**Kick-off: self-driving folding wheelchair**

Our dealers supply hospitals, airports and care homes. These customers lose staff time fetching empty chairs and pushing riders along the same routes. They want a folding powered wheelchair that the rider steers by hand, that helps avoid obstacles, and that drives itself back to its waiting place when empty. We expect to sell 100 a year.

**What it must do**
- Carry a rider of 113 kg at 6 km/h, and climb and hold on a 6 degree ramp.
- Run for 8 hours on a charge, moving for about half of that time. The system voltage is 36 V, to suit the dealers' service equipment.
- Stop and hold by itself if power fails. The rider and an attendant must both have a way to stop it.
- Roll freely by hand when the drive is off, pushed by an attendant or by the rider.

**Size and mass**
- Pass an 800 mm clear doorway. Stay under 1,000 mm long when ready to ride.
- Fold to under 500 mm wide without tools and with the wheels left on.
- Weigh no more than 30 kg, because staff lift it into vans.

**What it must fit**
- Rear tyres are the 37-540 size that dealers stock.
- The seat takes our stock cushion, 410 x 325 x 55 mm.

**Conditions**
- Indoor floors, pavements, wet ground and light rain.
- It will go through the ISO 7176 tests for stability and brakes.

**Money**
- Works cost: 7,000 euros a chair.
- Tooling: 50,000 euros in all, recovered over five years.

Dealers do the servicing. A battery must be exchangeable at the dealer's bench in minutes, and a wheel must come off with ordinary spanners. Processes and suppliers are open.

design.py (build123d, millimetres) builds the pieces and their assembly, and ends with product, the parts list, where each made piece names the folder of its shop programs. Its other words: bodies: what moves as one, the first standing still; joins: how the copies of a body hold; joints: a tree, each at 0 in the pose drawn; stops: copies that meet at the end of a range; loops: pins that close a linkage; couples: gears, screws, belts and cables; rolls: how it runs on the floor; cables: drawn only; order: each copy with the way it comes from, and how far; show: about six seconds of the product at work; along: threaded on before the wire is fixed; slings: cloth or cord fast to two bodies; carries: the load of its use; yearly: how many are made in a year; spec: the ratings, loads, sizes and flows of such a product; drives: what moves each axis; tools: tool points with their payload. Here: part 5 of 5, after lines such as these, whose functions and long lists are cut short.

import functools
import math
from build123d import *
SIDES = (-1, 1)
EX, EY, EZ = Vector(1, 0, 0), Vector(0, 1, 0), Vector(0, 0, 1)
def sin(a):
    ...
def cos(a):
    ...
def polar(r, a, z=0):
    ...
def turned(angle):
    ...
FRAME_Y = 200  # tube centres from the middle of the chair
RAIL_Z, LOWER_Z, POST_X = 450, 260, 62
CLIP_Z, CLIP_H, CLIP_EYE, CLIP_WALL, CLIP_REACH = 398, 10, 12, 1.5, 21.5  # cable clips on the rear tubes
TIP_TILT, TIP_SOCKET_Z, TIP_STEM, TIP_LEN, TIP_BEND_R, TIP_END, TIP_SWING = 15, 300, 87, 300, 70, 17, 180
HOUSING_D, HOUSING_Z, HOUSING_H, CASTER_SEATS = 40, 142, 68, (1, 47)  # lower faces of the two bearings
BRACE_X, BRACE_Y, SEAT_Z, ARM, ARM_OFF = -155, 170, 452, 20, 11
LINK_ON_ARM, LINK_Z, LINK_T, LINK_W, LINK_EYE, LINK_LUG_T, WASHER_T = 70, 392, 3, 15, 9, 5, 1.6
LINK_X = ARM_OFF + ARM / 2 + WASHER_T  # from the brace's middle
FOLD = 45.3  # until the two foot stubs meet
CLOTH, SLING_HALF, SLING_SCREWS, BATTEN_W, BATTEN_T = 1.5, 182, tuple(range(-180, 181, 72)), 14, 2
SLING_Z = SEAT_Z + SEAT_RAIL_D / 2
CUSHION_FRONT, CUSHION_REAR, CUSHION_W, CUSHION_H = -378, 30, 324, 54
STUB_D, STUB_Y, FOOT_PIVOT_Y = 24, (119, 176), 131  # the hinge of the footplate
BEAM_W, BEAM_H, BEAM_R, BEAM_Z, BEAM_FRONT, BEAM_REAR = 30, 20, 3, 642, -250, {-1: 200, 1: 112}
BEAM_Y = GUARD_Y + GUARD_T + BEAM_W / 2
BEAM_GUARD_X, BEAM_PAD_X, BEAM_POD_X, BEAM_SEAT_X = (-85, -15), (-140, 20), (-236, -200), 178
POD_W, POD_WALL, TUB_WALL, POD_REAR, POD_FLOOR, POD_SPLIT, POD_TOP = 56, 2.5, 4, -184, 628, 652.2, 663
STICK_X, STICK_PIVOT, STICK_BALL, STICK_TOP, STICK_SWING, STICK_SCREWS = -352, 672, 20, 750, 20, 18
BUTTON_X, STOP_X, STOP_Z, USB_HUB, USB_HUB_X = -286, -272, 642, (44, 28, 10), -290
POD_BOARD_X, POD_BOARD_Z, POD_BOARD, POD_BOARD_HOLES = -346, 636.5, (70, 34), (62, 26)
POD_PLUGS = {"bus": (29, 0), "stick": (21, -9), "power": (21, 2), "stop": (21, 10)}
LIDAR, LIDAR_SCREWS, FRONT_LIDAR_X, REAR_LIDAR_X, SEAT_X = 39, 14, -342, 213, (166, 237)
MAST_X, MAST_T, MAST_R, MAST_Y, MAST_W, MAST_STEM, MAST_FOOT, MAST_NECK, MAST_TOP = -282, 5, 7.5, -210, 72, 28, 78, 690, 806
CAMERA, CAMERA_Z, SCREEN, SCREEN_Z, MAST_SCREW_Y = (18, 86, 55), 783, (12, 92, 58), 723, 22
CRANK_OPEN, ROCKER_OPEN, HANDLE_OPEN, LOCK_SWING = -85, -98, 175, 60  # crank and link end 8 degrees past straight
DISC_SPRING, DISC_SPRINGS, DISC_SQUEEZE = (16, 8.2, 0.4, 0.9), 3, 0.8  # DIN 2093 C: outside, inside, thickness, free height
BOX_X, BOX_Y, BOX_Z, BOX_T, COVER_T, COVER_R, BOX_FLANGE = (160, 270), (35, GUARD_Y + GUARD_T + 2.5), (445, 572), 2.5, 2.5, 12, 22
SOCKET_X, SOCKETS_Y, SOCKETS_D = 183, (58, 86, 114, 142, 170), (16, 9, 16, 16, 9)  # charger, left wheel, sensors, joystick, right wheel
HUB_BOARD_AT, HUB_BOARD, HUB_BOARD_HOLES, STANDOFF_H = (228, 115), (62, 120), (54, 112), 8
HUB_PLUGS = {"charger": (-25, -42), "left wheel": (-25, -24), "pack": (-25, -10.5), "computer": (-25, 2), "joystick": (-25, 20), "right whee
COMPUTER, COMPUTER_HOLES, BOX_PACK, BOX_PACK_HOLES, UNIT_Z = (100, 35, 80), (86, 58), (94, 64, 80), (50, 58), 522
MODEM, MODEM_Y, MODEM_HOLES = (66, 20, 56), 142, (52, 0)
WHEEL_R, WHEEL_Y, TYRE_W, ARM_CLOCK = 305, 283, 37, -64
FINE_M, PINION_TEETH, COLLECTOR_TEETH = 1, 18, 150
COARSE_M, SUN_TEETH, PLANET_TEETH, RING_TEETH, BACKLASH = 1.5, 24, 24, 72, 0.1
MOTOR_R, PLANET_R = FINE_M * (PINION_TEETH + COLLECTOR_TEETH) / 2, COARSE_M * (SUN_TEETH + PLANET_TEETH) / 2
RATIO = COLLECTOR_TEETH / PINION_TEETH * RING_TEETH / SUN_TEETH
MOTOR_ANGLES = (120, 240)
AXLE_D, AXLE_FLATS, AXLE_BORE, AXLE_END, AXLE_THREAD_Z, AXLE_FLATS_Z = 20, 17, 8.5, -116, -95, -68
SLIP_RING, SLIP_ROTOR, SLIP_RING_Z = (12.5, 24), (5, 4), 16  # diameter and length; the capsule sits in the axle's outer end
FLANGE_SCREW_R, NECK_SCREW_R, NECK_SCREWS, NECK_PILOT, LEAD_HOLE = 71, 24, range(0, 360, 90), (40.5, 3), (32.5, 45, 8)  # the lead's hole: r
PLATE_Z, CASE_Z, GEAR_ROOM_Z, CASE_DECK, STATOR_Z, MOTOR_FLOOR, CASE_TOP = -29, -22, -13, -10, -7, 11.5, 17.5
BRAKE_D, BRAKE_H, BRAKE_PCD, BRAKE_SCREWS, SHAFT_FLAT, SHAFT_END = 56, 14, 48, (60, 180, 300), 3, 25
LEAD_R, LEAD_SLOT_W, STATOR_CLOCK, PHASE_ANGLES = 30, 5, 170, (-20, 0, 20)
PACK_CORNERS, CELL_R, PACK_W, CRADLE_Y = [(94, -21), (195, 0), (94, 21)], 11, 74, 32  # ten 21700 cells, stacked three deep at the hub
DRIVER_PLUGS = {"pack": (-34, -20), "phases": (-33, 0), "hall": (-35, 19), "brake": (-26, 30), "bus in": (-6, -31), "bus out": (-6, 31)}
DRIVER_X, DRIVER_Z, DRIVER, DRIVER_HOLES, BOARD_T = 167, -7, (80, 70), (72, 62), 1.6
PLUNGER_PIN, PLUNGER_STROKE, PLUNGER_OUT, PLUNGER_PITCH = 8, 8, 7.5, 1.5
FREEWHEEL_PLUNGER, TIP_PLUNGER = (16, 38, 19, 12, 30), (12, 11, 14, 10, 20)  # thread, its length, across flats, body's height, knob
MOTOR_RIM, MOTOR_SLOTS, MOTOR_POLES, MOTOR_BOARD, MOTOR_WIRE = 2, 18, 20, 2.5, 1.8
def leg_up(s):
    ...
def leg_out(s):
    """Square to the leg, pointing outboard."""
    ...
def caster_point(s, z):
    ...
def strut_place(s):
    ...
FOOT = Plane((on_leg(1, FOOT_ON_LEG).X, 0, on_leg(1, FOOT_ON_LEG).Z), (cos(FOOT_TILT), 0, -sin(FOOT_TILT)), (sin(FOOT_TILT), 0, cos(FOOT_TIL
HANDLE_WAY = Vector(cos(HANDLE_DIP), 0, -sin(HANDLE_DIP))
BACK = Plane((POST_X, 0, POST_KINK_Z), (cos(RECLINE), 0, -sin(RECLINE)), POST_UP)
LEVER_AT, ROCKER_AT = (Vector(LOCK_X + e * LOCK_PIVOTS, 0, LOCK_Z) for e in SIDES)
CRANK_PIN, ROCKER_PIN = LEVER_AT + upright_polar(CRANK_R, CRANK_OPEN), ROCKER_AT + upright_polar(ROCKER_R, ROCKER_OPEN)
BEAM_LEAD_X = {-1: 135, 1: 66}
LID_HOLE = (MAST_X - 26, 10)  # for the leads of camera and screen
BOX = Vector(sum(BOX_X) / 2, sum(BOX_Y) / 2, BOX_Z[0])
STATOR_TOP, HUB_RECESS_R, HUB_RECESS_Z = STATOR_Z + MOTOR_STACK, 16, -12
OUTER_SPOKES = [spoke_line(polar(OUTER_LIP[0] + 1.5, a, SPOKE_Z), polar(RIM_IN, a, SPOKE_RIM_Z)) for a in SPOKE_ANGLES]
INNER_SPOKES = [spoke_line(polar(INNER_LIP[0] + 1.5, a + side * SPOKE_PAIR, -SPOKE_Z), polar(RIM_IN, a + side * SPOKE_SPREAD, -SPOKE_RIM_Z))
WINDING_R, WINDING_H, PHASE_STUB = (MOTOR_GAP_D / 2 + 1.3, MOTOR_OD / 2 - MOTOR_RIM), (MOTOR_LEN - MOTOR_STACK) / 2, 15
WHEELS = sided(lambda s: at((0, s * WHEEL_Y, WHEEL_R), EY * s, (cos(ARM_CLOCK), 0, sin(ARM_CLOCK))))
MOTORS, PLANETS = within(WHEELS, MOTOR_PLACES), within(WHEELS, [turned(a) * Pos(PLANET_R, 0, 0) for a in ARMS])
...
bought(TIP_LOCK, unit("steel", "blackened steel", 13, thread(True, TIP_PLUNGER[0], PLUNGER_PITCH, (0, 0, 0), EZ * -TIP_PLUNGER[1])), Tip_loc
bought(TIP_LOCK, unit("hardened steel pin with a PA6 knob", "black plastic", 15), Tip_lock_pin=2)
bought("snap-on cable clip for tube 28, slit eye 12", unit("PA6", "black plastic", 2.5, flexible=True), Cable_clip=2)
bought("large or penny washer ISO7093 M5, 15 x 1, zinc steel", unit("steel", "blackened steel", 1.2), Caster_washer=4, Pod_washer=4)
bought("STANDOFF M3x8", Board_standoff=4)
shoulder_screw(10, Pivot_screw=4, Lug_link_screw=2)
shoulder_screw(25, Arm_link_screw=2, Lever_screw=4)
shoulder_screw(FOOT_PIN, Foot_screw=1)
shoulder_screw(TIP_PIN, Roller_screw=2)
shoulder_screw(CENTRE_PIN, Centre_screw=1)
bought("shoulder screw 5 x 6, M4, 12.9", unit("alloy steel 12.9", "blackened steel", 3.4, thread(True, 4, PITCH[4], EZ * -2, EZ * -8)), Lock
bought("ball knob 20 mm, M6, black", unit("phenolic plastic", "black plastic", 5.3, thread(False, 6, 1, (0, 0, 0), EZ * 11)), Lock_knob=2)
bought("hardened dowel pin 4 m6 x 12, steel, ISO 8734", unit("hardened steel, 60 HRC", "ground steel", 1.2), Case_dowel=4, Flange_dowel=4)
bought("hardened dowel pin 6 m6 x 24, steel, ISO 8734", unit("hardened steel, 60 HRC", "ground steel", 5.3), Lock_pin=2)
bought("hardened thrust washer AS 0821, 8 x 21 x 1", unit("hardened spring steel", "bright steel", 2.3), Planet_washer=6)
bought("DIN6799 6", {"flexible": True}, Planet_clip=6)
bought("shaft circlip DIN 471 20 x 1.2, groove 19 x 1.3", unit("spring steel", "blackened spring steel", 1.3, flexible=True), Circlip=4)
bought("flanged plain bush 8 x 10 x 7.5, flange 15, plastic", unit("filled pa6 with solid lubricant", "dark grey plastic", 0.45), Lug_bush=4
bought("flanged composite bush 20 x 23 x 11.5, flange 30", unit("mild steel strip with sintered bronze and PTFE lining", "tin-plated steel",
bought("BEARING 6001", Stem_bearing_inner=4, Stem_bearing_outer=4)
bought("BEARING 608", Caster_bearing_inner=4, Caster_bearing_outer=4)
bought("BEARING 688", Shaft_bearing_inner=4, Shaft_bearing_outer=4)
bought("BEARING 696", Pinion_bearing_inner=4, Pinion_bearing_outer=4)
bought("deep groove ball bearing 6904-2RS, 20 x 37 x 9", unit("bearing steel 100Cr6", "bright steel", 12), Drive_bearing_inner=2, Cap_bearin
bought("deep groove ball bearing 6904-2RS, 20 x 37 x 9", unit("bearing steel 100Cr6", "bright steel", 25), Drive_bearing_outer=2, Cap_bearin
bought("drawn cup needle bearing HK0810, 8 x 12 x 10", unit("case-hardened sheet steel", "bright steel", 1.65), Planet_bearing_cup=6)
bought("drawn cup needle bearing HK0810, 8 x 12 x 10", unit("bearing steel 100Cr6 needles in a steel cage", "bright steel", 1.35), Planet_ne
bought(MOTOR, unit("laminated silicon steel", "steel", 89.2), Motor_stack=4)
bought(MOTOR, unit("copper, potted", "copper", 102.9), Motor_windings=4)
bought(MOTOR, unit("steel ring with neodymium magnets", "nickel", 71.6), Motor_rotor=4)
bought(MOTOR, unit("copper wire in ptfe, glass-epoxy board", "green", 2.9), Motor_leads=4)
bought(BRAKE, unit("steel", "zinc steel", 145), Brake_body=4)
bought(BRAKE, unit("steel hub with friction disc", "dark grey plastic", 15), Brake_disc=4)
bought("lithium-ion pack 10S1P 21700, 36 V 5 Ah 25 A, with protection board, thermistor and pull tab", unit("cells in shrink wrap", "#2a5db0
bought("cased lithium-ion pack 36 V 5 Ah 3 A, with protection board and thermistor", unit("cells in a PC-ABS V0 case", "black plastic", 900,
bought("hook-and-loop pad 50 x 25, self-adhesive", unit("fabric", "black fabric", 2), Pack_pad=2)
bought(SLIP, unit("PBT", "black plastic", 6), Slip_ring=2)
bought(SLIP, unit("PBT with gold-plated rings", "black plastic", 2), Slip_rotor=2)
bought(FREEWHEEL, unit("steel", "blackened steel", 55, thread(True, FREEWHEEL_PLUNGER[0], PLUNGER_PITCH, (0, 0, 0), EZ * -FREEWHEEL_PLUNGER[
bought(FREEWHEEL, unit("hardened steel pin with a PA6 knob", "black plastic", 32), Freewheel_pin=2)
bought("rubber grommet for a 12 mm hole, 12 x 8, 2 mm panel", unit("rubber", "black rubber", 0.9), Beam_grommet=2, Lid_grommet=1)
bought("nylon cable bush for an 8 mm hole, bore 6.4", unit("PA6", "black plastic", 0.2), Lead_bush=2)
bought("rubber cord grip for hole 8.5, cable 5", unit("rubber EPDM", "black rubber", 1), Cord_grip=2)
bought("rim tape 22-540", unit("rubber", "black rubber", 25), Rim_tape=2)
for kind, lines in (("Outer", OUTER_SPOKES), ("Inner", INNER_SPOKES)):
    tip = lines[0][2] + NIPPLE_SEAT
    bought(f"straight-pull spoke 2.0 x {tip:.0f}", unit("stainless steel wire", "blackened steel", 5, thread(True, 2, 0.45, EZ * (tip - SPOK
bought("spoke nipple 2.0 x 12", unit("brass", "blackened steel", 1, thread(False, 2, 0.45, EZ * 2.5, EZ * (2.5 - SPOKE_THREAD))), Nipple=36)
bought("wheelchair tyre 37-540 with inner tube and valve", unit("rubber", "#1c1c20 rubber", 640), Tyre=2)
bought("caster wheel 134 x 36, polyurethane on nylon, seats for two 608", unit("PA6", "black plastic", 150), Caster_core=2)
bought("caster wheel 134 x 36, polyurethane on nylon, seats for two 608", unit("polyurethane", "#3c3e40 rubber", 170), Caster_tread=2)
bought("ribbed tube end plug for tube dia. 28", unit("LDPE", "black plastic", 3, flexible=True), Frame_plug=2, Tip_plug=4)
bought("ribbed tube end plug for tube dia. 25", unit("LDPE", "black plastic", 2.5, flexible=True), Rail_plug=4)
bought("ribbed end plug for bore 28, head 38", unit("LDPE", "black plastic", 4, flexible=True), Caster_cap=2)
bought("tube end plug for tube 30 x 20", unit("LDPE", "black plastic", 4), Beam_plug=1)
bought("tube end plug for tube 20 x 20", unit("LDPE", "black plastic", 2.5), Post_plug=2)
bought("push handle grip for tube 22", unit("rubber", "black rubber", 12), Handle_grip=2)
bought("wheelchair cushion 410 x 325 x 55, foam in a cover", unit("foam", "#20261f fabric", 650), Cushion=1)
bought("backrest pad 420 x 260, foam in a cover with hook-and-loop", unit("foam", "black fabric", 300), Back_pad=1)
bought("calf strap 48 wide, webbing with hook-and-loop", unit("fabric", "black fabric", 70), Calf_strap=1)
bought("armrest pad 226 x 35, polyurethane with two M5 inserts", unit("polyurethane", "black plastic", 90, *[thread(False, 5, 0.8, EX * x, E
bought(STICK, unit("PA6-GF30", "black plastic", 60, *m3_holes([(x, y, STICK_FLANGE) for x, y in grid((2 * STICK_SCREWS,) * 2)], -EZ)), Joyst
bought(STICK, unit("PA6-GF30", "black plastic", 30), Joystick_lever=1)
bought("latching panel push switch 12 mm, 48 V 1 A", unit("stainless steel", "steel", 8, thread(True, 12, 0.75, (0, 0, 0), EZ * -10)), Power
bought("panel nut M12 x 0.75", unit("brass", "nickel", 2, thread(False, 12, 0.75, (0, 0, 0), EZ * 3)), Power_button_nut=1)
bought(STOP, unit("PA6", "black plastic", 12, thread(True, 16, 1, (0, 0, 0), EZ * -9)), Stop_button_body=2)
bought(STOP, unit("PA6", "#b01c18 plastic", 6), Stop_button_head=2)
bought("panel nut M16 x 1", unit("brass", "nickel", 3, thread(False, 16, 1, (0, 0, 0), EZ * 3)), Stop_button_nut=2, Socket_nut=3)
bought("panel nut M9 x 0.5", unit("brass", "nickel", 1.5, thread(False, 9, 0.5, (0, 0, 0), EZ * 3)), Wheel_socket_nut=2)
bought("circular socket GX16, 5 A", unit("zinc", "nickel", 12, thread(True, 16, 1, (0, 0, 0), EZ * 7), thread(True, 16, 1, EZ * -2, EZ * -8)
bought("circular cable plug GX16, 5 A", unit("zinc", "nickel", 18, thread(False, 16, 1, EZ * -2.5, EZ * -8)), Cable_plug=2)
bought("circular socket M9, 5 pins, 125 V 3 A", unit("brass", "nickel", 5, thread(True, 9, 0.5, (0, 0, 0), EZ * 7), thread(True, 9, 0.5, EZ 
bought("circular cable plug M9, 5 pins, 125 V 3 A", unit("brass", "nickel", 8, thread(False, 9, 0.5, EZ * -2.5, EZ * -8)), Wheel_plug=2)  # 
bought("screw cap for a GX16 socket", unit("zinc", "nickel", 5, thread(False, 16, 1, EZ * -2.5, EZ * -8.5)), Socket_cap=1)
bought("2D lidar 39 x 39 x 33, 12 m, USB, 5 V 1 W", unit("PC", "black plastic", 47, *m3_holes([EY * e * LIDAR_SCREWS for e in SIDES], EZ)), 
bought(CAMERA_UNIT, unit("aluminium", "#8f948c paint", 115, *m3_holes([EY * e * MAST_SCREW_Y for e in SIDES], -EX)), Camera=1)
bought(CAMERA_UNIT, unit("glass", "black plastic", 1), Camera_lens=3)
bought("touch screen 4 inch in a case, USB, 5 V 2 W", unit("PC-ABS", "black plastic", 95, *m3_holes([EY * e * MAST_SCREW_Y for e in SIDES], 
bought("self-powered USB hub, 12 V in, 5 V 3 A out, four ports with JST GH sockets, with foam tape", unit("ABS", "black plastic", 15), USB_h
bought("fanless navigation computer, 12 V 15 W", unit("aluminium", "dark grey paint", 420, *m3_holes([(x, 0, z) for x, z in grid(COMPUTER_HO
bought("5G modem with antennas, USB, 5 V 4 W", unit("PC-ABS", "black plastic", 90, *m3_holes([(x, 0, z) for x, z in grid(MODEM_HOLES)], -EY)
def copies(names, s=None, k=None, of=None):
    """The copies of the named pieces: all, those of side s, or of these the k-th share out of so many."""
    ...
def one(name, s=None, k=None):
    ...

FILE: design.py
def pairs(how, name, other, s=None):
    """Joins every copy of the first piece to its share of the second."""
    a, b = copies(name, s), copies(other, s)
    count = max(len(a), len(b))
    return [[a[k * len(a) // count], b[k * len(b) // count], how] for k in range(count)]


# ---------------------------------------------------------------- bodies and joins
ON_EACH_FRAME = (
    "Front tube, Lower rail, Strut, Rear tube, Caster housing, Pivot lug, Link lug, Axle block, Block rail screw, Block post screw, Frame plug, Seat hook, Arm post, Post plug, Arm post bolt, Cable clip, Tip socket, Tip lock body, "
    "Lug bush, Lug link screw, Lug link spacer, Lug link washer, Lug link nut, Stem bearing outer, Caster cap, Foot hanger, Foot stub, Hanger bolt, Hanger nut, Back post, Handle grip, "
    "Back webbing, Back batten, Back rivet nut, Back screw, Side guard, Fender, Guard rivet nut, Guard screw, Post nut, Lock block, Lock screw, Lock pin, Lever washer, Disc spring, Lever screw, Beam, Post saddle, "
    "Beam post bolt, Beam guard bolt, Beam rivet nut, Beam grommet, Arm pad, Pad screw, Pod washer, Pod screw, Axle, Axle spacer, Axle washer, Axle nut, Cord grip, Circlip, Slip ring, "
    "Drive bearing inner, Cap bearing inner, Freewheel body, "
    "Reaction disc, Disc bearing inner, Disc bearing outer, Ring gear, Ring screw, Lip seal"
)
ON_EACH_WHEEL = (
    "Motor case, Carrier plate, Case screw, Case dowel, Planet pin, Planet needles, Planet washer, Planet clip, Motor stack, Motor windings, Motor leads, Shaft bearing outer, Pinion bearing outer, "
    "Brake body, Brake screw, Inner shell, Outer shell, Shell gasket, Inner shell screw, Outer shell screw, Tip screw, Battery pack, Pack pad, Battery lid, Lid screw, Lid gasket, Collar gasket, "
    "Flange gasket, Lead bush, Driver board, Driver screw, Drive flange, Flange screw, Flange dowel, Drive bearing outer, Cap bearing outer, Slip rotor, Neck screw, Outer flange, Hub cap, Cap screw, "
    "Outer spoke, Inner spoke, Nipple, Rim, Rim tape, Tyre, Push rim, Rim standoff, Push rim screw"
)
RIGHT_ONLY = (
    "Foot friction washer, Beam plug, Pod bolt, Pod nut, Joystick tub, Joystick lid, Joystick base, Joystick screw, Power button, Power button nut, Stop button body, Stop button nut, "
    "Joystick board, Pod board screw, Box bolt, Box chassis, Box stay, Stay nut, Stay screw, Box cover, Box gasket, Pod gasket, Cover nut, Cover screw, Board standoff, Interface board, Interface screw, "
    "Computer, Box pack, Unit screw, Modem, Modem screw, Socket, Socket nut, Cable plug, Socket cap, Wheel socket, Wheel socket nut, Wheel plug"
)
BODIES = {"left frame": copies(ON_EACH_FRAME, -1), "right frame": copies(ON_EACH_FRAME, 1) + copies(RIGHT_ONLY)}
BODIES |= {"footplate": copies("Foot bar, Footplate, Foot screw, Foot spring, Foot shim, Foot washer, Foot nut"), "cushion": copies("Cushion"), "back pad": copies("Back pad"), "joystick": copies("Joystick lever"), "stop button": copies("Stop button head", k=0), "rear stop button": copies("Stop button head", k=1)}
JOINS = pairs("weld", "Foot bar", "Footplate") + [[copy, "Box chassis-1", "press"] for copy in copies("Board standoff, Cover nut, Stay nut")]
JOINS += [["Beam plug-1", "Right beam-1", "press"], ["Lid grommet-1", "Sensor lid-1", "snap"], ["USB hub-1", "Sensor tub-1", "glue"]]  # the hub's glue is foam tape
JOINS += pairs("glue", "Box gasket", "Box chassis") + pairs("glue", "Pod gasket", "Joystick tub") + pairs("glue", "Sensor gasket", "Sensor tub") + pairs("sew", "Seat webbing", "Seat sling") + pairs("sew", "Back webbing", "Back sling")
JOINS += [["Calf strap-1", f"{side.capitalize()} front tube-1", "tie"] for side in SIDE.values()]  # it closes round each tube with hook-and-loop
for s, side in SIDE.items():
    BODIES |= {
        f"{side} brace": copies("Brace arm, Seat rail, Rail plug, Pivot barrel, Pivot screw, Arm bush, Arm link screw, Arm link spacer, Arm link washer, Arm link nut, Seat webbing, Sling batten, Seat rivet nut, Seat screw", s),
        f"{side} link": copies("Folding link", s),
        f"{side} anti-tip": copies("Tip arm, Tip plug, Tip stop, Roller spacer, Roller screw, Roller washer, Roller nut", s),
        f"{side} tip lock": copies("Tip lock pin", s),
        **{f"{side} roller {k + 1}": copies("Tip roller", s, k) for k in range(2)},
        f"{side} fork": copies("Caster fork, Caster stem, Stem spacer, Stem sleeve, Stem bearing inner, Stem nut, Caster axle, Wheel sleeve, Wheel spacer, Caster bearing inner, Caster washer, Caster screw", s),
        f"{side} caster wheel": copies("Caster core, Caster tread, Caster bearing outer", s),
        f"{side} lock": copies("Lock lever, Knob stud, Lock knob", s) + copies("Lock shim, Lock link screw", s, 0),
        f"{side} lock link": copies("Lock link", s),
        f"{side} rocker": copies("Lock rocker, Lock shoe, Shoe screw", s) + copies("Lock shim, Lock link screw", s, 1),
        f"{side} wheel": copies(ON_EACH_WHEEL, s),
        f"{side} freewheel": copies("Freewheel pin", s),
        f"{side} sun": copies("Sun gear, Collecting gear, Sun bush", s),
        **{f"{side} planet {k + 1}": copies("Planet gear, Planet bearing cup", s, k) for k in range(3)},
        **{f"{side} rotor {k + 1}": copies("Pinion shaft, Rotor hub, Motor rotor, Shaft bearing inner, Pinion bearing inner, Brake disc", s, k) for k in range(2)},
    }
    for how, couples in {
        "weld": [("Front tube", "Rear tube"), ("Lower rail", "Rear tube"), ("Lower rail", "Caster housing"), ("Strut", "Front tube"), ("Strut", "Caster housing"), ("Pivot lug", "Lower rail"),  # TIG
                 ("Link lug", "Front tube"), ("Brace arm", "Seat rail"), ("Brace arm", "Pivot barrel"), ("Foot hanger", "Foot stub"), ("Fender", "Side guard"), ("Rim standoff", "Push rim"),
                 ("Seat hook", "Front tube"), ("Arm post", "Front tube"), ("Tip socket", "Rear tube")],
        "press": [("Frame plug", "Rear tube"), ("Rail plug", "Seat rail"), ("Caster cap", "Caster housing"), ("Post plug", "Arm post"), ("Tip plug", "Tip arm"), ("Tip stop", "Tip arm"), ("Lug bush", "Pivot lug"), ("Arm bush", "Brace arm"),
                  ("Stem bearing outer", "Caster housing"), ("Caster bearing outer", "Caster core"), ("Lock pin", "Lock block"), ("Case dowel", "Motor case"), ("Planet pin", "Carrier plate"),
                  ("Shaft bearing inner", "Pinion shaft"), ("Pinion bearing inner", "Pinion shaft"), ("Rotor hub", "Pinion shaft"), ("Collecting gear", "Sun gear"), ("Sun bush", "Sun gear"),
                  ("Planet bearing cup", "Planet gear"), ("Drive bearing outer", "Motor case"), ("Cap bearing outer", "Outer flange"), ("Disc bearing outer", "Reaction disc"),
                  ("Flange dowel", "Drive flange"), ("Lead bush", "Outer flange"), ("Lip seal", "Reaction disc"), ("Cord grip", "Axle"), ("Rim tape", "Rim"),
                  ("Tyre", "Rim")],  # its wire beads and its air hold the tyre
        "crimp": [("Guard rivet nut", "Front tube"), ("Seat rivet nut", "Seat rail"), ("Back rivet nut", "Back post"), ("Beam rivet nut", "Beam")],  # their necks fold behind the wall
        "snap": [("Beam grommet", "Beam")],
        "clamp": [("Cable clip", "Rear tube")],
        "glue": [("Motor stack", "Motor case"), ("Motor rotor", "Rotor hub"), ("Collar gasket", "Carrier plate"), ("Flange gasket", "Outer flange"), ("Slip ring", "Axle"),
                 ("Pack pad", "Inner shell"), ("Handle grip", "Back post")],  # retaining compound; contact adhesive on seals and grips
    }.items():
        JOINS += [join for a, b in couples for join in pairs(how, a, b, s)]
BODIES["left brace"] += copies("Centre screw, Centre washer, Centre nut, Seat sling")


# ---------------------------------------------------------------- joints
def hinge(name, on, point, axis, moves=None, **more):
    return {"name": name, "type": "hinge", "on": on, "moves": moves or name, "at": list(Vector(point)), "axis": list(Vector(axis)), **more}


def plunger(name, on, place, parts):
    return {"name": name, "type": "slide", "on": on, "moves": name, "at": list(place.position), "axis": list(Plane(place).z_dir), "range": [0, PLUNGER_STROKE], "holds_by": parts}


JOINTS = [
    hinge("fold", "left frame", pivot_point(-1), EX, "left brace", range=[0, FOLD], after={"footplate": 90}, holds_by="hand"),
    hinge("scissor", "left brace", on_arm(1, 0), EX, "right brace"),
    hinge("right pivot", "right brace", pivot_point(1), EX, "right frame"),
    hinge("footplate", "right frame", FOOT.origin + EY * FOOT_PIVOT_Y, -FOOT.x_dir, range=[0, 90], holds_by=["Foot friction washer-1", "Foot bar-1"]),
    {"name": "cushion", "type": "slide", "on": "left brace", "moves": "cushion", "at": [BRACE_X, 0, SLING_Z], "axis": [-1, 0, 0.3], "range": [0, 450], "loose": True},
    {"name": "back pad", "type": "slide", "on": "left frame", "moves": "back pad", "at": list(BACK.origin), "axis": list(-BACK.x_dir), "range": [0, 120], "loose": True},
    {"name": "joystick", "type": "ball", "on": "right frame", "moves": "joystick", "at": [STICK_X, BEAM_Y, STICK_PIVOT], "axis": [0, 0, 1],
     "range": [-STICK_SWING, STICK_SWING], "holds_by": copies("Joystick base, Joystick lever")},  # a gimbal, which doesn't turn about the lever
    *[{"name": name, "type": "slide", "on": "right frame", "moves": name, "at": list(STOP_BUTTONS[k].position), "axis": axis, "range": [0, 4], "holds_by": copies("Stop button body, Stop button head", k=k)}
      for k, (name, axis) in enumerate((("stop button", [0, -1, 0]), ("rear stop button", [-1, 0, 0])))],
]
STOPS = [
    {"joint": "fold", "at": 0, "between": [one("Seat rail", -1), one("Seat hook", 1)]},
    {"joint": "fold", "at": FOLD, "between": copies("Foot stub")},
    {"joint": "footplate", "at": 0, "between": ["Foot bar-1", one("Foot stub", -1)]},
    {"joint": "footplate", "at": 90, "between": ["Foot bar-1", one("Foot stub", 1)]},
]
MOTOR_TORQUE, MOTOR_PEAK, GEAR_EFFICIENCY = 0.75, 1.48, 0.94  # N m; the drivers limit the peak
TO_WHEEL, WHEEL_SPEED = len(MOTOR_ANGLES) * RATIO * GEAR_EFFICIENCY, 312  # 6 km/h
LOOPS, COUPLES, DRIVES = [], [], []
for s, side in SIDE.items():
    frame, n = f"{side} frame", s > 0
    JOINTS += [
        hinge(f"{side} link", f"{side} brace", on_arm(s, LINK_X, LINK_ON_ARM), EX),
        plunger(f"{side} tip lock", frame, TIP_LOCKS[n], copies("Tip lock body, Tip lock pin", s)),
        hinge(f"{side} anti-tip", frame, TIPS[n].position, Plane(TIPS[n]).z_dir * s, range=[0, TIP_SWING], after={f"{side} tip lock": PLUNGER_STROKE}, holds_by=copies("Tip lock pin, Tip arm", s)),
        *[hinge(f"{side} roller {k + 1}", f"{side} anti-tip", on_tip_axle(s, 0, 1).position, EY) for k in range(2)],
        hinge(f"{side} swivel", frame, caster_point(s, HOUSING_Z), EZ, f"{side} fork"),
        hinge(f"{side} caster wheel", f"{side} fork", CASTER_HUBS[n].position, -EY),
        hinge(f"{side} lock", frame, on_lock(s, LEVER_Y, LEVER_AT), -EY, range=[0, LOCK_SWING], holds_by=[one("Disc spring", s), one("Lock lever", s)]),
        hinge(f"{side} lock link", f"{side} lock", on_lock(s, LEVER_OUT, CRANK_PIN), -EY),
        hinge(f"{side} rocker", frame, on_lock(s, LEVER_Y, ROCKER_AT), -EY, holds_by=[one("Disc spring", s, DISC_SPRINGS), one("Lock rocker", s)]),
        hinge(f"{side} wheel", frame, WHEELS[n].position, -EY),
        plunger(f"{side} freewheel", frame, FREEWHEELS[n], copies("Freewheel body, Freewheel pin", s)),
        hinge(f"{side} sun", f"{side} wheel", WHEELS[n].position, -EY),
        *[hinge(f"{side} planet {k + 1}", f"{side} wheel", PLANETS[3 * n + k].position, -EY) for k in range(3)],
        *[hinge(f"{side} rotor {k + 1}", f"{side} wheel", MOTORS[2 * n + k].position, -EY) for k in range(2)],
    ]
    STOPS += [{"joint": f"{side} lock", "at": end, "between": copies("Lock lever, Lock pin", s)} for end in (0, LOCK_SWING)]
    STOPS += [{"joint": f"{side} anti-tip", "at": end, "between": copies("Tip stop, Tip socket", s)} for end in (0, TIP_SWING)]
    LOOPS += [{"between": [f"{side} link", f"{SIDE[-s]} frame"], "at": list(link_eye(s, LINK_X)), "axis": [1, 0, 0]}]
    LOOPS += [{"between": [f"{side} lock link", f"{side} rocker"], "at": list(on_lock(s, LEVER_OUT, ROCKER_PIN)), "axis": [0, -1, 0]}]
    COUPLES += [
        *[{"follows": f"{side} planet {k + 1}", "drive": f"{side} wheel", "ratio": -RING_TEETH / PLANET_TEETH, "between": [one("Planet gear", s, k), one("Ring gear", s)]} for k in range(3)],
        {"follows": f"{side} sun", "drive": f"{side} planet 1", "ratio": -PLANET_TEETH / SUN_TEETH, "between": copies("Sun gear", s) + copies("Planet gear", s, 0)},
        *[{"follows": f"{side} rotor {k + 1}", "drive": f"{side} sun", "ratio": -COLLECTOR_TEETH / PINION_TEETH, "between": [one("Pinion shaft", s, k), one("Collecting gear", s)]} for k in range(2)],
    ]
    # Both motors drive the wheel, and the figures are for both; by names the first
    DRIVES += [{"joint": f"{side} wheel", "by": copies("Motor stack, Motor rotor", s, 0), "rated": round(MOTOR_TORQUE * TO_WHEEL), "peak": round(MOTOR_PEAK * TO_WHEEL), "speed": WHEEL_SPEED, "brake": True}]


# ---------------------------------------------------------------- order of assembly
def put(names, way=None, travel=60, **more):
    return {"put": [names] if isinstance(names, str) else names, **({"from": list(Vector(way).normalized()), "travel": travel} if way is not None else {}), **more}


def group(name, *steps):
    return {"group": name, "steps": list(steps)}


def axis_of(place):
    return Plane(place).z_dir


def frame_steps(s):
    """Welded and coated first; then what is bolted or pressed into the side frame, and its caster."""
    side, out, c = SIDE[s], EY * s, lambda names, k=None: copies(names, s, k)
    caster = group(f"{side} caster", put(c("Caster fork")), put(c("Caster stem"), -EZ, 90), put(c("Stem spacer"), EZ, 90))
    caster_wheel = [  # after the stem's nut, so that a spanner reaches the stem's head
        group(f"{side} caster wheel", put(c("Caster core, Caster tread")), put(c("Caster bearing inner, Caster bearing outer", 0), -EY, 20), put(c("Wheel sleeve"), EY, 40),
              put(c("Caster bearing inner, Caster bearing outer", 1), EY, 20), *[put(c("Wheel spacer", k), EY * e, 15) for k, e in enumerate(SIDES)]),
        put(f"@{side} caster wheel", -EZ, 100), put(c("Caster axle"), out, 70), *[put(c(name, k), EY * e, 25) for name in ("Caster washer", "Caster screw") for k, e in enumerate(SIDES)],
    ]
    tip = Plane(TIPS[s > 0])
    anti_tip = [
        group(f"{side} anti-tip", put(c("Tip arm")), put(c("Tip plug", 1), -EX, 20), *[put(c(name, k), out * e, 20) for name in ("Roller spacer", "Tip roller") for k, e in enumerate(SIDES)],
              put(c("Roller screw"), -out, 80), put(c("Roller washer"), out, 20), put(c("Roller nut"), out, 20)),
        put(f"@{side} anti-tip", -tip.z_dir, 90), put(c("Tip stop"), -out, 40), put(c("Tip plug", 0), tip.z_dir, 20), put(c("Tip lock body, Tip lock pin"), tip.x_dir, 30),
    ]
    return [
        put(c("Rear tube")), put(c("Front tube"), -EX), put(c("Lower rail"), -EX), put(c("Strut"), strut_place(s).z_dir, 20), put(c("Caster housing"), -EZ, 90),
        put(c("Pivot lug"), -out), put(c("Link lug"), -EZ), put(c("Seat hook"), (0, -s, -1)), put(c("Arm post"), EZ), put(c("Tip socket"), -out),
        put(c("Guard rivet nut"), out, 20), put(c("Post plug"), EZ, 20), put(c("Cable clip"), -out, 30),
        put(c("Frame plug"), -EZ, 25), put(c("Axle block"), (-1, 0, 1)), put(c("Block rail screw"), -EZ), put(c("Block post screw"), EX),
        *[put(c("Lug bush", k), EX * -e, 20) for k, e in enumerate(SIDES)],
        put(c("Stem bearing inner, Stem bearing outer", 0), -EZ, 20), caster, put(f"@{side} caster", -EZ, 90), put(c("Stem sleeve"), EZ, 80),
        put(c("Stem bearing inner, Stem bearing outer", 1), EZ, 40), put(c("Stem nut"), EZ, 30), put(c("Caster cap"), EZ, 20), *caster_wheel, *anti_tip,
        group(f"{side} hanger", put(c("Foot hanger")), put(c("Foot stub"), -leg_up(s), 30)),
        put(f"@{side} hanger", -leg_up(s), 100), put(c("Hanger bolt"), leg_out(s)), put(c("Hanger nut"), -leg_out(s), 20),
        put(c("Lock block"), -EZ), put(c("Lock screw"), EZ), put(c("Lock pin"), out, 30), put(c("Lever washer"), out, 20),
        group(f"{side} lever", put(c("Lock lever")), put(c("Knob stud"), -out, 20), put(c("Lock knob"), out, 20)), put(f"@{side} lever", out, 30),
        group(f"{side} rocker", put(c("Lock rocker")), put(c("Lock shoe"), out, 20), put(c("Shoe screw"), -out, 30)), put(f"@{side} rocker", out, 30),
        *[put(c("Disc spring")[k::DISC_SPRINGS], out, 20) for k in range(DISC_SPRINGS)], put(c("Lever screw"), out, 40),
        put(c("Lock shim"), out, 20), put(c("Lock link"), out, 20), put(c("Lock link screw"), out, 25),
    ]


def brace_steps(s):
    c = lambda names, k=None: copies(names, s, k)
    return [
        put(c("Brace arm")), put(c("Seat rail"), arm_up(s), 30), put(c("Pivot barrel"), -arm_up(s), 30), put(c("Seat rivet nut"), EZ, 20),
        *[put(c(name, k), EX * s * e, 20) for name in ("Rail plug", "Arm bush") for k, e in enumerate(SIDES)],
    ]


def link_steps(s):
    """The link of the brace of side s, which reaches the other side frame."""
    way = EX * s
    return [
        put(copies("Arm link spacer", s), way, 10), put(copies("Lug link spacer", -s), -way, 10), put(copies("Folding link", s), -EZ, 25), put(copies("Arm link screw", s), way),
        put(copies("Arm link washer", s), -way, 20), put(copies("Arm link nut", s), -way, 20),
        put(copies("Lug link screw", -s), -way, 30), put(copies("Lug link washer", -s), way, 20), put(copies("Lug link nut", -s), way, 20),
    ]


def wheel_steps(s):
    side, out, c, n = SIDE[s], EY * s, lambda names, k=None, of=None: copies(names, s, k, of), s > 0
    steps = [put(c("Motor case")), put(c("Case dowel"), -out, 20), put(c("Drive bearing inner, Drive bearing outer"), out, 40)]
    for k in range(2):
        steps += [
            put(c("Motor stack, Motor windings, Motor leads", k), -out),
            group(f"{side} rotor {k + 1}", put(c("Pinion shaft", k)), put(c("Rotor hub", k), out), put(c("Motor rotor", k), out), put(c("Shaft bearing inner, Shaft bearing outer", k), out, 25),
                  put(c("Pinion bearing inner, Pinion bearing outer", k), -out, 15)),
            put(f"@{side} rotor {k + 1}", -out),
        ]
    steps += [
        group(f"{side} sun", put(c("Sun gear")), put(c("Collecting gear"), out, 20), put(c("Sun bush", 0), -out, 20), put(c("Sun bush", 1), out, 20)), put(f"@{side} sun", -out, 30),
        group(f"{side} carrier", put(c("Carrier plate")), put(c("Planet pin"), -out, 20), group(f"{side} drive flange", put(c("Drive flange")), put(c("Flange dowel"), out, 20)),
              put(f"@{side} drive flange", -out, 20), put(c("Flange screw"), out, 25)),
        put(f"@{side} carrier", -out, 30), put(c("Case screw"), -out, 30), *[put(c("Brake body, Brake disc", k), out, 25) for k in range(2)], put(c("Brake screw"), out, 30),
        group(f"{side} axle", put(c("Axle")), put(c("Slip ring, Slip rotor"), out, 40)), put(f"@{side} axle", -out, 110), *[put(c("Circlip", k), out, 60) for k in range(2)],
    ]
    for k in range(3):
        steps += [group(f"{side} planet {k + 1}", put(c("Planet gear", k)), put(c("Planet bearing cup, Planet needles", k), out, 20)), put(f"@{side} planet {k + 1}", -out, 30)]
        steps += [put(c("Planet washer", k), -out, 20), put(c("Planet clip", k), -Plane(PLANETS[3 * n + k]).x_dir, 12)]
    steps += [
        put(c("Collar gasket"), -out, 100), group(f"{side} inner shell", put(c("Inner shell")), put(c("Pack pad"), out, 40)), put(f"@{side} inner shell", -out, 130), put(c("Inner shell screw"), -out, 35),
        put(c("Driver board"), out), put(c("Driver screw"), out, 20), put(c("Shell gasket"), out), put(c("Outer shell"), out), put(c("Outer shell screw"), out, 35), put(c("Tip screw"), -out, 25),
        group(f"{side} outer flange", put(c("Outer flange")), put(c("Cap bearing inner, Cap bearing outer"), -out, 40), put(c("Lead bush"), out, 20), *[put(c("Flange gasket", k), out * e, 40) for k, e in enumerate(SIDES)]),
        put(f"@{side} outer flange", out, 40), put(c("Neck screw"), out, 50),
        put(c("Rim"), out, 80),
    ]
    for kind, lines in (("Outer", OUTER_SPOKES), ("Inner", INNER_SPOKES)):
        for k in range(len(lines)):
            way = axis_of(SPOKES[kind][len(lines) * n + k])
            steps += [put(c(f"{kind} spoke", k), -way, 210), put(c("Nipple", k + len(OUTER_SPOKES) * (kind == "Inner")), way, 40)]
    return steps + [
        group(f"{side} ring", put(c("Reaction disc")), put(c("Disc bearing inner, Disc bearing outer"), out, 25), put(c("Lip seal"), in_place="opened"), put(c("Ring gear"), out, 20), put(c("Ring screw"), -out, 25)),
        put(f"@{side} ring", -out, 100), put(c("Hub cap"), out, 20), put(c("Cap screw"), out, 20),
        put(c("Battery pack"), out, 100), put(c("Lid gasket"), out, 40), put(c("Battery lid"), out, 40), put(c("Lid screw"), out, 40),
        put(c("Rim tape"), in_place="opened"), put(c("Tyre"), in_place="opened"),  # levered over the rim's edge
        group(f"{side} push rim", put(c("Push rim")), put(c("Rim standoff"), -out, 20)), put(f"@{side} push rim", out, 30), put(c("Push rim screw"), -out, 45), put(c("Axle spacer"), -out, 70), put(c("Cord grip"), -out, 20),
    ]


def armrest_steps(s):
    c = lambda names, k=None: copies(names, s, k)
    steps = [put(c("Beam")), put(c("Beam rivet nut"), EY * -s, 20), put(c("Beam grommet"), -EZ, 15), put(c("Arm pad"), EZ, 20), put(c("Pad screw"), -EZ, 35)]
    if s > 0:
        steps += [
            put("Beam plug-1", EX, 25),
            group("joystick tub", put("Joystick tub-1"), put("Joystick board-1", EZ, 40), put(copies("Pod board screw"), EZ, 40), put(copies("Stop button body, Stop button head", k=0), EY, 40), put("Stop button nut-1", -EY, 26)),
            put("@joystick tub", -EZ, 40), put(c("Pod washer"), -EZ, 20), put(copies("Pod bolt"), -EZ, 45), put(copies("Pod nut"), EZ, 30),
            group("joystick lid", put("Joystick lid-1"), put(copies("Joystick base, Joystick lever"), -EZ, 110), put(copies("Joystick screw"), EZ, 15), put("Power button-1", EZ, 25), put("Power button nut-1", -EZ, 25)),
            put("Pod gasket-1", EZ, 30), put("@joystick lid", EZ, 30),
        ]
    else:
        steps += [
            group("lidar seat", put("Lidar seat-1"), put("Lidar-2", EZ, 20), put(copies("Rear lidar screw"), -EZ, 50)),
            put("@lidar seat", EX), put("Lidar seat bolt-1", EZ), put("Lidar seat nut-1", -EZ, 20),
            group("sensor tub", put("Sensor tub-1"), put("Lidar-1", -EZ, 20), put(copies("Front lidar screw"), EZ, 40), put("USB hub-1", EZ, 40)),
            put("@sensor tub", -EZ, 40), put("Sensor gasket-1", EZ, 30), put("Sensor lid-1", EZ, 40), put("Lid grommet-1", EZ, 15),
            group("mast", put("Mast-1"), put(copies("Camera, Camera lens"), -EX, 20), put(copies("Camera screw"), EX, 15), put("Screen-1", EX, 20), put(copies("Screen screw"), -EX, 15)),
            put("@mast", EZ, 30), put(copies("Mast bolt"), EZ), put(c("Pod washer"), -EZ, 20), put(copies("Mast nut"), -EZ, 20),
        ]
    return steps + [put(c("Pod screw"), -EZ, 45)]

BOX_STEPS = [
    put("Box chassis-1"), put(copies("Board standoff"), -EZ, 15), *[put(copies("Cover nut", e), EX * -e, 10) for e in SIDES], put("Stay nut-1", EY, 15),
    put(copies("Socket, Wheel socket"), -EZ, 20), put(copies("Socket nut, Wheel socket nut"), EZ, 20), put("Interface board-1", EZ, 130), put(copies("Interface screw"), EZ, 20),
    put("Box pack-1", EZ, 100), put(copies("Unit screw", -1), -EY, 15), put("Computer-1", EZ, 100), put(copies("Unit screw", 1), EY, 15),
    put(copies("Box gasket"), EZ, 130), group("box cover", put("Box cover-1"), put("Modem-1", -EZ, 130), put(copies("Modem screw"), EZ, 15), put(copies("Stop button body, Stop button head", k=1), EX, 40), put("Stop button nut-2", -EX, 30)), put("@box cover", EZ, 140),
    *[put(copies("Cover screw", e), EX * e, 20) for e in SIDES], put("Box stay-1", -EY, 20), put("Stay screw-1", -EY, 20),
]
ORDER = [
    group("left brace", *brace_steps(-1)), put("@left brace"), group("right brace", *brace_steps(1)), put("@right brace", path=[[0.4, 0, 0], [0, 40, 0], [240, 0, 0]]),
    put("Centre screw-1", -EX, 70), put("Centre washer-1", EX, 20), put("Centre nut-1", EX, 20),
]
for s, side in SIDE.items():
    ORDER += [group(f"{side} frame", *frame_steps(s)), put(f"@{side} frame", path=[[0, 0, -12], [0, s * 120, 0]]), *[put(copies("Pivot screw", s, k), path=[[30 * e, 0, 0], [0, -60 * s, 0], [0, 0, -150]]) for k, e in enumerate(SIDES)]]
ORDER += link_steps(-1) + link_steps(1) + [group("seat sling", put("Seat sling-1"), put(copies("Seat webbing"), EZ, 10)), put("@seat sling", EZ, 20), put(copies("Sling batten"), EZ, 20), put(copies("Seat screw"), EZ, 20)]
ORDER += [group("footplate", put("Foot bar-1"), put("Footplate-1", FOOT.z_dir, 20)), put("@footplate", FOOT.z_dir, 40), put(copies("Foot friction washer"), -FOOT.z_dir, 30)]
ORDER += [*[put(name, -FOOT.x_dir, 20) for name in copies("Foot spring, Foot shim")], put("Foot screw-1", -FOOT.x_dir), put("Foot washer-1", FOOT.x_dir, 20), put("Foot nut-1", FOOT.x_dir, 20)]
for s, side in SIDE.items():
    out, c = EY * s, lambda names, s=s: copies(names, s)
    ORDER += [
        put(c("Back post"), EZ, 120), put(c("Back rivet nut"), -BACK.x_dir, 20), put(c("Handle grip"), HANDLE_WAY),
        group(f"{side} guard", put(c("Side guard")), put(c("Fender"), out, 20)), put(f"@{side} guard", out, 20), put(c("Guard screw"), out, 15),
        *([group("computer box", *BOX_STEPS), put("@computer box", EX, 120), put(copies("Box bolt"), out)] if s > 0 else [put(copies("Post bolt"), out)]), put(c("Post nut"), -out, 20),
        put(c("Post saddle"), out, 20), group(f"{side} armrest", *armrest_steps(s)), put(f"@{side} armrest", out), put(c("Beam post bolt, Beam guard bolt, Arm post bolt"), -out, 60),
    ]
ORDER += [group("back sling", put("Back sling-1"), put(copies("Back webbing"), -BACK.x_dir, 10)), put("@back sling", -BACK.x_dir, 40)]
ORDER += [put(copies("Back batten"), -BACK.x_dir, 15), put(copies("Back screw"), -BACK.x_dir, 25), put("Back pad-1", -BACK.x_dir, 40), put("Calf strap-1", in_place="tied")]
for s, side in SIDE.items():
    ORDER += [group(f"{side} wheel", *wheel_steps(s)), put(f"@{side} wheel", EY * s, 80), put(copies("Axle washer", s), EY * -s, 30), put(copies("Axle nut", s), EY * -s, 30)]
    ORDER += [put(copies("Freewheel body, Freewheel pin", s), EY * -s, 60)]
ORDER += [put(copies("Cable plug, Wheel plug, Socket cap"), -EZ, 20), put("Cushion-1", (-1, 0, 0.3), 450)]

# ---------------------------------------------------------------- cables
# Supply rails
#   36 V, 25 A: the pack of each wheel, through its protection board and an XT30 lead, to each of its two driver boards (fuse 15 A). Each lead has a second plug under the hatch
#   36 V bus, 3 A: from each wheel pack through a 1.5 A fuse on each of its two drivers, the slip ring and the axle lead, and from the pack in the box through a 3 A fuse,
#     to the interface board, where diodes join them: 540 Wh in all.
#   Charger: three channels of 41 V 1.7 A, one back along each of these ways. Its plug shorts the stop line, so the chair can't drive while it charges.
#     It leaves a tenth of each pack empty, which takes the braking energy of 100 m of descent; a suppressor on each driver clips what is left.
#   12 V, 3 A: interface board, for the computer, the joystick board and, behind a 1.5 A fuse, the hub.   5 V, 3 A: the hub's converter, for camera, screen and lidars.   5 V: the computer's USB port, for the modem.
#   12 V and 3.3 V on each driver board, for its gate drivers, controller and Hall sensors.   5 V on the joystick board, for the joystick.
# Loads and inputs
#   Each motor: three phase leads (14 A peak) and a five-core Hall lead to its own driver. Each brake: a twin lead to that driver's brake switch (24 V by pulses to lift, 12 V to hold).
#   Joystick, power button, stop button: short leads to the joystick board, then the joystick lead (12 V, ground, CAN, feed, on, stop) to the interface board.
#   On line: 36 V through 2.2 kilohms and the latching power button; it starts the 12 V converter.
#   Attendant's stop button: a short lead to the interface board.
#   Stop line: from the on line through both stop buttons' break contacts, each freewheel plunger's switch (a twin lead from the wheel plug, with its own plug at the switch) and the axle leads;
#     without it the drivers shut down and the brakes fall in. A wheel that is in freewheel drops off the bus, which stops the other one too.
#   Camera, screen, both lidars: USB leads with JST GH plugs to the hub in the left pod, then the sensor lead (USB, 12 V, ground) to the box. Modem: USB lead to the computer.
def run(body, place, *points):
    """Points of a cable in the coordinates of place; three more numbers give its direction there."""
    plane = Plane(place)
    return [[body, plane.from_local_coords(p[:3]), plane.from_local_coords(p[3:]) - plane.origin if len(p) > 3 else None] for p in points]


def cable(d, *runs, finish="black rubber"):
    """Where no direction is given, it aims from the point before to the one after."""
    points = [point for points in runs for point in points]
    aim = lambda k: (points[k + 1][1] - points[k][1]).normalized() + (points[k][1] - points[k - 1][1]).normalized()
    return {"d": d, "finish": finish, "through": [[body, list(p), list((aim(k) if way is None else way).normalized())] for k, (body, p, way) in enumerate(points)]}


def into(plug, z, rise, shift=(0, 0)):
    """Down into an upright plug on a board whose top lies at z."""
    return [(plug[0] + shift[0], plug[1] + shift[1], z + h, 0, 0, -1) for h in (rise, 0)]


def out_of(plug, z, rise, shift=(0, 0)):
    return [(*p[:5], 1) for p in into(plug, z, rise, shift)[::-1]]


def from_socket(k):
    return run("right frame", SOCKETS[k], (0, 0, -34, 0, 0, -1), (0, 0, -46, 0, 0, -1))


EYE_Y = FRAME_Y - CLIP_REACH


def wheel_cables(s):
    frame, body, wheel, board_top = f"{SIDE[s]} frame", f"{SIDE[s]} wheel", WHEELS[s > 0], DRIVER_Z + BOARD_T
    arms, out = [wheel * turned(a) for a in MOTOR_ANGLES], []
    plug = lambda name, rise, y=0: into(DRIVER_PLUGS[name], board_top, rise, (DRIVER_X, y))
    stub_top, hall, brake = STATOR_TOP + WINDING_H + PHASE_STUB, EX * MOTOR_R + polar(LEAD_R, STATOR_CLOCK), EX * MOTOR_R + polar(BRAKE_D / 2, 40)
    for arm in arms:
        for k, a in enumerate(PHASE_ANGLES):
            p = EX * MOTOR_R + polar(LEAD_R, a)
            out.append(cable(MOTOR_WIRE, run(body, arm, (p.X, p.Y, stub_top, 0, 0, 1), (p.X + 6, p.Y, stub_top + 6, 1, 0, 0), *plug("phases", 18, 5.08 * (k - 1))), finish="yellow plastic"))
        out.append(cable(2, run(body, arm, (hall.X, hall.Y, MOTOR_FLOOR - 1, 0, 0, 1), (hall.X, hall.Y, 19, 0, 0, 1), (hall.X + 3, 16, 28), (MOTOR_R, 33, 28, 1, 0, 0), (116, 22, 24), *plug("hall", 16)), finish="grey plastic"))
        out.append(cable(2, run(body, arm, (brake.X, brake.Y, 21, cos(40), sin(40), 0), (126, 29, 21), *plug("brake", 14)), finish="blue plastic"))
    pack_x, to_pack_plug = PACK_CORNERS[0][0] - CELL_R, [(MOTOR_R, -44, 12, 1, 0, 0), (112, -37, 19), *plug("pack", 12)]
    to_bus_plug = [(MOTOR_R, -51, 19, 1, 0, 0), (140, -37, 16.5, 1, 0.28, -0.15), *plug("bus in", 4)]
    socket, slip_top = from_socket(1 if s < 0 else 4), SLIP_RING_Z + SLIP_RING[1] + SLIP_ROTOR[1]
    slack = lambda x: run("right frame", Pos(), *([(170 + x, 50, 368), (120 + x, -50, 385)] if s < 0 else [(160 + x, 168, 372), (118 + x, 166, 400)]))
    to_clip = lambda x, y: run(frame, Pos(), (88 + x, s * (y - 14), CLIP_Z + 30), (POST_X + x, s * y, CLIP_Z + CLIP_H / 2, 0, 0, -1), (POST_X + x, s * y, CLIP_Z - CLIP_H / 2, 0, 0, -1))
    lead_r, lead_angle, _ = LEAD_HOLE
    return out + [
        cable(3, run(body, wheel, (pack_x, 22, 10, -1, 0, 0), (45, 42, 10)), run(body, arms[0], *to_pack_plug), finish="red plastic"),
        cable(3, run(body, wheel, (pack_x, -12, 10, -1, 0, 0), (36, -22, 10), (0, -35, 10), (-30, -20, 10), (-54, -10, 10)), run(body, arms[1], *to_pack_plug), finish="red plastic"),
        cable(4, run(body, arms[0], *out_of(DRIVER_PLUGS["bus out"], board_top, 4, (DRIVER_X, 0)), (138, 37, 17), (MOTOR_R, 51, 22, -1, 0, 0)), run(body, wheel, (-66, 0, 24)), run(body, arms[1], *to_bus_plug)),
        cable(5, socket, slack(0), to_clip(0, EYE_Y - 2.6), run(frame, Pos(), (58, s * 150, 362), (36, s * 120, 328), (8, s * 126, WHEEL_R + 3)), run(frame, wheel, (0, 0, AXLE_END - 13, 0, 0, 1), (0, 0, SLIP_RING_Z, 0, 0, 1))),
        cable(2.5, socket, slack(-5), to_clip(-3, EYE_Y + 2.6), run(frame, Pos(), (48, s * 181, 372)), run(frame, FREEWHEELS[s > 0], (FREEWHEEL_PLUNGER[2] / 2 + 1, 0, 3.5, -1, 0, 0))),
        cable(3, run(body, wheel * turned(lead_angle), (0, 0, slip_top, 0, 0, 1), (9, 0, slip_top + 9, 1, 0, 0), (lead_r - 9, 0, slip_top + 9, 1, 0, 0), (lead_r, 0, slip_top, 0, 0, -1), (lead_r + 11, 4, 29)),
              run(body, wheel, (24, 56, 24)), run(body, arms[0], *to_bus_plug)),
    ]


def along_beam(s, z, start, crosses=False):
    """Forward through the beam, outboard of the rivet nuts; it may cross to the inboard side ahead of them."""
    y = s * (BEAM_W / 2 - 5.2)
    ahead = [(BEAM_GUARD_X[0] - 10, y), (BEAM_POD_X[1] + 15, -y), (BEAM_FRONT + 2, -y)] if crosses else [(BEAM_FRONT + 2, y)]
    return run(f"{SIDE[s]} frame", BEAMS[s > 0], *[(x, side, z, -1, 0, 0) for x, side in [(start, y), *ahead]])


def into_beam(s, crosses=False):
    x = BEAM_LEAD_X[s]
    return run(f"{SIDE[s]} frame", BEAMS[s > 0], (x + 0.6, 0, -BEAM_H / 2, -0.35, 0, 1), (x - 13, s * 2, 1, -1, s * 0.25, 0)) + along_beam(s, -3.5, x - 42, crosses)


LEFT, RIGHT = "left frame", "right frame"
POD_BOARD_TOP, HUB_BOARD_TOP, HUB_Z = POD_BOARD_Z + BOARD_T - BEAM_Z, BOX.Z + STANDOFF_H + BOARD_T, POD_FLOOR + TUB_WALL + USB_HUB[2] / 2 - BEAM_Z
HUB_FRONT, HUB_REAR, COMPUTER_FACE = USB_HUB_X - USB_HUB[0] / 2, USB_HUB_X + USB_HUB[0] / 2, BOX.Y + UNIT_FACE - COMPUTER[1]
pod_plug = lambda name, rise: into(POD_PLUGS[name], POD_BOARD_TOP, rise, (POD_BOARD_X, 0))
CABLES = wheel_cables(-1) + wheel_cables(1) + [
    cable(4, from_socket(3), run(RIGHT, Pos(), (150, 146, 378), (118, 165, 430), (116, 190, 560), (82, 226, 603)), into_beam(1, True),
          run(RIGHT, BEAMS[1], (-276, -12, 3), (-301, -3, 14, -1, 0.2, 0), *pod_plug("bus", 3))),
    cable(4, from_socket(2), run(RIGHT, Pos(), (165, 75, 355)), run(LEFT, Pos(), (120, -70, 350), (80, -160, 366), *[(POST_X + 2.6, -EYE_Y - 2.6, CLIP_Z + e * CLIP_H / 2, 0, 0, 1) for e in SIDES], (92, -192, 450), (138, -218, 540), (144, -230, 605)), into_beam(-1), run(LEFT, BEAMS[0], (HUB_REAR, -8, HUB_Z, -1, 0, 0))),
    cable(3, run(LEFT, BEAMS[0], (REAR_LIDAR_X, 0, 13, 0, 0, -1), (REAR_LIDAR_X, 0, 9, 0, 0, -1), (REAR_LIDAR_X - 12, -3, -1, -1, -0.3, 0)), along_beam(-1, 3.5, BEAM_SEAT_X - 6, True), run(LEFT, BEAMS[0], (HUB_REAR - 1, 8, HUB_Z + 2, -1, 0, -0.3))),
    cable(3, run(LEFT, BEAMS[0], (FRONT_LIDAR_X, 0, POD_FLOOR - BEAM_Z, 0, 0, 1), (FRONT_LIDAR_X + 10, 0, -2, 1, 0, 0), (HUB_FRONT, 0, HUB_Z, 1, 0, 0))),
    *[cable(3.5, run(LEFT, Pos(), (x, MAST_Y + half, z, 0, 1, 0), (x - 8, MAST_Y + half + loop, (z + POD_TOP) / 2 + 14, -0.3, 0, -1), (LID_HOLE[0], MAST_Y + 22, POD_TOP + 24, 0, -1, -0.3)),
            run(LEFT, BEAMS[0], (LID_HOLE[0] + e * 2, LID_HOLE[1], POD_TOP - BEAM_Z + 3, 0, 0, -1), (LID_HOLE[0] + e * 2, LID_HOLE[1], POD_TOP - BEAM_Z - 5, 0, 0, -1), (LID_HOLE[0] + 6 + e * 5, LID_HOLE[1] - 3, HUB_Z + USB_HUB[2] / 2, 0.4 + 0.25 * e, -0.2, -1)))
      for x, half, z, loop, e in ((MAST_X - CAMERA[0] / 2, CAMERA[1] / 2, CAMERA_Z - 16, 26, -1), (MAST_X + MAST_T + SCREEN[0] / 2, SCREEN[1] / 2, SCREEN_Z + 6, 16, 1))],
    cable(1.8, run(RIGHT, BEAMS[1], (STICK_X + 21.5, POD_PLUGS["stick"][1], 10.6, 1, 0, 0), *pod_plug("stick", 9)), finish="grey plastic"),
    cable(2, run(RIGHT, BEAMS[1], (BUTTON_X - 6, 0, 11, -1, 0, 0), *pod_plug("power", 9)), finish="grey plastic"),
    cable(2, run(RIGHT, BEAMS[1], (STOP_X - 7.5, 6, 0, -1, 0, 0), (-304, 13, 12), *pod_plug("stop", 9)), finish="red plastic"),
    cable(2, run(RIGHT, STOP_BUTTONS[1], (0, -7.5, -22, 0, -1, 0)), run(RIGHT, Pos(), *into(HUB_PLUGS["stop"], HUB_BOARD_TOP, 5, HUB_BOARD_AT)), finish="red plastic"),
    *[cable(3, run(RIGHT, Pos(), (SOCKET_X, SOCKETS_Y[k], BOX.Z + 11, 0, 0, 1), (SOCKET_X + 10, (SOCKETS_Y[k] + HUB_BOARD_AT[1] + HUB_PLUGS[name][1]) / 2, BOX.Z + 26), *into(HUB_PLUGS[name], HUB_BOARD_TOP, 5, HUB_BOARD_AT)))
      for k, name in ((0, "charger"), (1, "left wheel"), (3, "joystick"), (4, "right wheel"))],
    cable(2.5, run(RIGHT, Pos(), (SOCKET_X + 3, SOCKETS_Y[2], BOX.Z + 11, 0, 0, 1), (SOCKET_X + 16, 140, BOX.Z + 33), *into(HUB_PLUGS["sensors"], HUB_BOARD_TOP, 8, HUB_BOARD_AT)), finish="red plastic"),
    cable(3, run(RIGHT, Pos(), *out_of(HUB_PLUGS["computer"], HUB_BOARD_TOP, 30, HUB_BOARD_AT), (BOX.X, COMPUTER_FACE, UNIT_Z, 0, 1, 0))),
    cable(3, run(RIGHT, Pos(), (SOCKET_X, SOCKETS_Y[2], BOX.Z + 11, 0, 0, 1), (SOCKET_X - 12, COMPUTER_FACE, UNIT_Z, 0, 1, 0))),
    cable(3, run(RIGHT, Pos(), (BOX.X + 24, MODEM_Y, BOX_Z[1] - COVER_T - MODEM[1], 0, 0, -1), (BOX.X + 24, COMPUTER_FACE + 4, UNIT_Z - 10, 0, 1, 0))),
    cable(3, run(RIGHT, Pos(), (HUB_BOARD_AT[0] + 10, BOX.Y - UNIT_FACE + BOX_PACK[1], UNIT_Z, 0, 1, 0), (BOX.X, 122, UNIT_Z - 22, -0.4, -0.3, -1), *into(HUB_PLUGS["pack"], HUB_BOARD_TOP, 8, HUB_BOARD_AT)), finish="red plastic"),
]

product = {
    "name": "Autonomous wheelchair",
    "yearly": 100,
    "pieces": PIECES,
    "bodies": BODIES,
    "joins": JOINS,
    "joints": JOINTS,
    "stops": STOPS,
    "loops": LOOPS,
    "couples": COUPLES,
    "drives": DRIVES,
    "tools": [{"on": "Cushion-1", "at": [BRACE_X, 0, SLING_Z + CLOTH + CUSHION_H], "payload_kg": 113}],
    "slings": [["Seat sling-1", "left brace", "right brace"], *[[name, "left frame", "right frame"] for name in copies("Back sling, Calf strap")]],
    "rolls": {"along": [-1, 0, 0], "wheels": [[f"{side} {joint}", one(tyre, s)] for joint, tyre in (("wheel", "Tyre"), ("caster wheel", "Caster tread")) for s, side in SIDE.items()]},
    "cables": CABLES,
    "order": ORDER,
    "show": [
        {"move": {"left tip lock": PLUNGER_STROKE, "right tip lock": PLUNGER_STROKE}, "seconds": 0.2},
        {"move": {"left anti-tip": TIP_SWING}, "seconds": 0.6},
        {"move": {"right anti-tip": TIP_SWING}, "seconds": 0.6},
        {"move": {"left tip lock": 0, "right tip lock": 0}, "seconds": 0.2},
        {"move": {"left swivel": 180, "right swivel": -180, "joystick.tilt": STICK_SWING}, "seconds": 0.8},
        {"move": {"roll": 1400}, "seconds": 2.6},
        {"move": {"joystick.tilt": 0}, "seconds": 0.4},
        {"move": {"left lock": LOCK_SWING, "right lock": LOCK_SWING, "footplate": 90}, "seconds": 1},
    ],
    "carries": [{"on": ["Cushion-1"], "newtons": 1000}, {"on": ["Footplate-1"], "newtons": 110}],  # a rider of 113 kg
    "spec": {"grams": 30000, "volts": 36, "run_hours": 8},
}
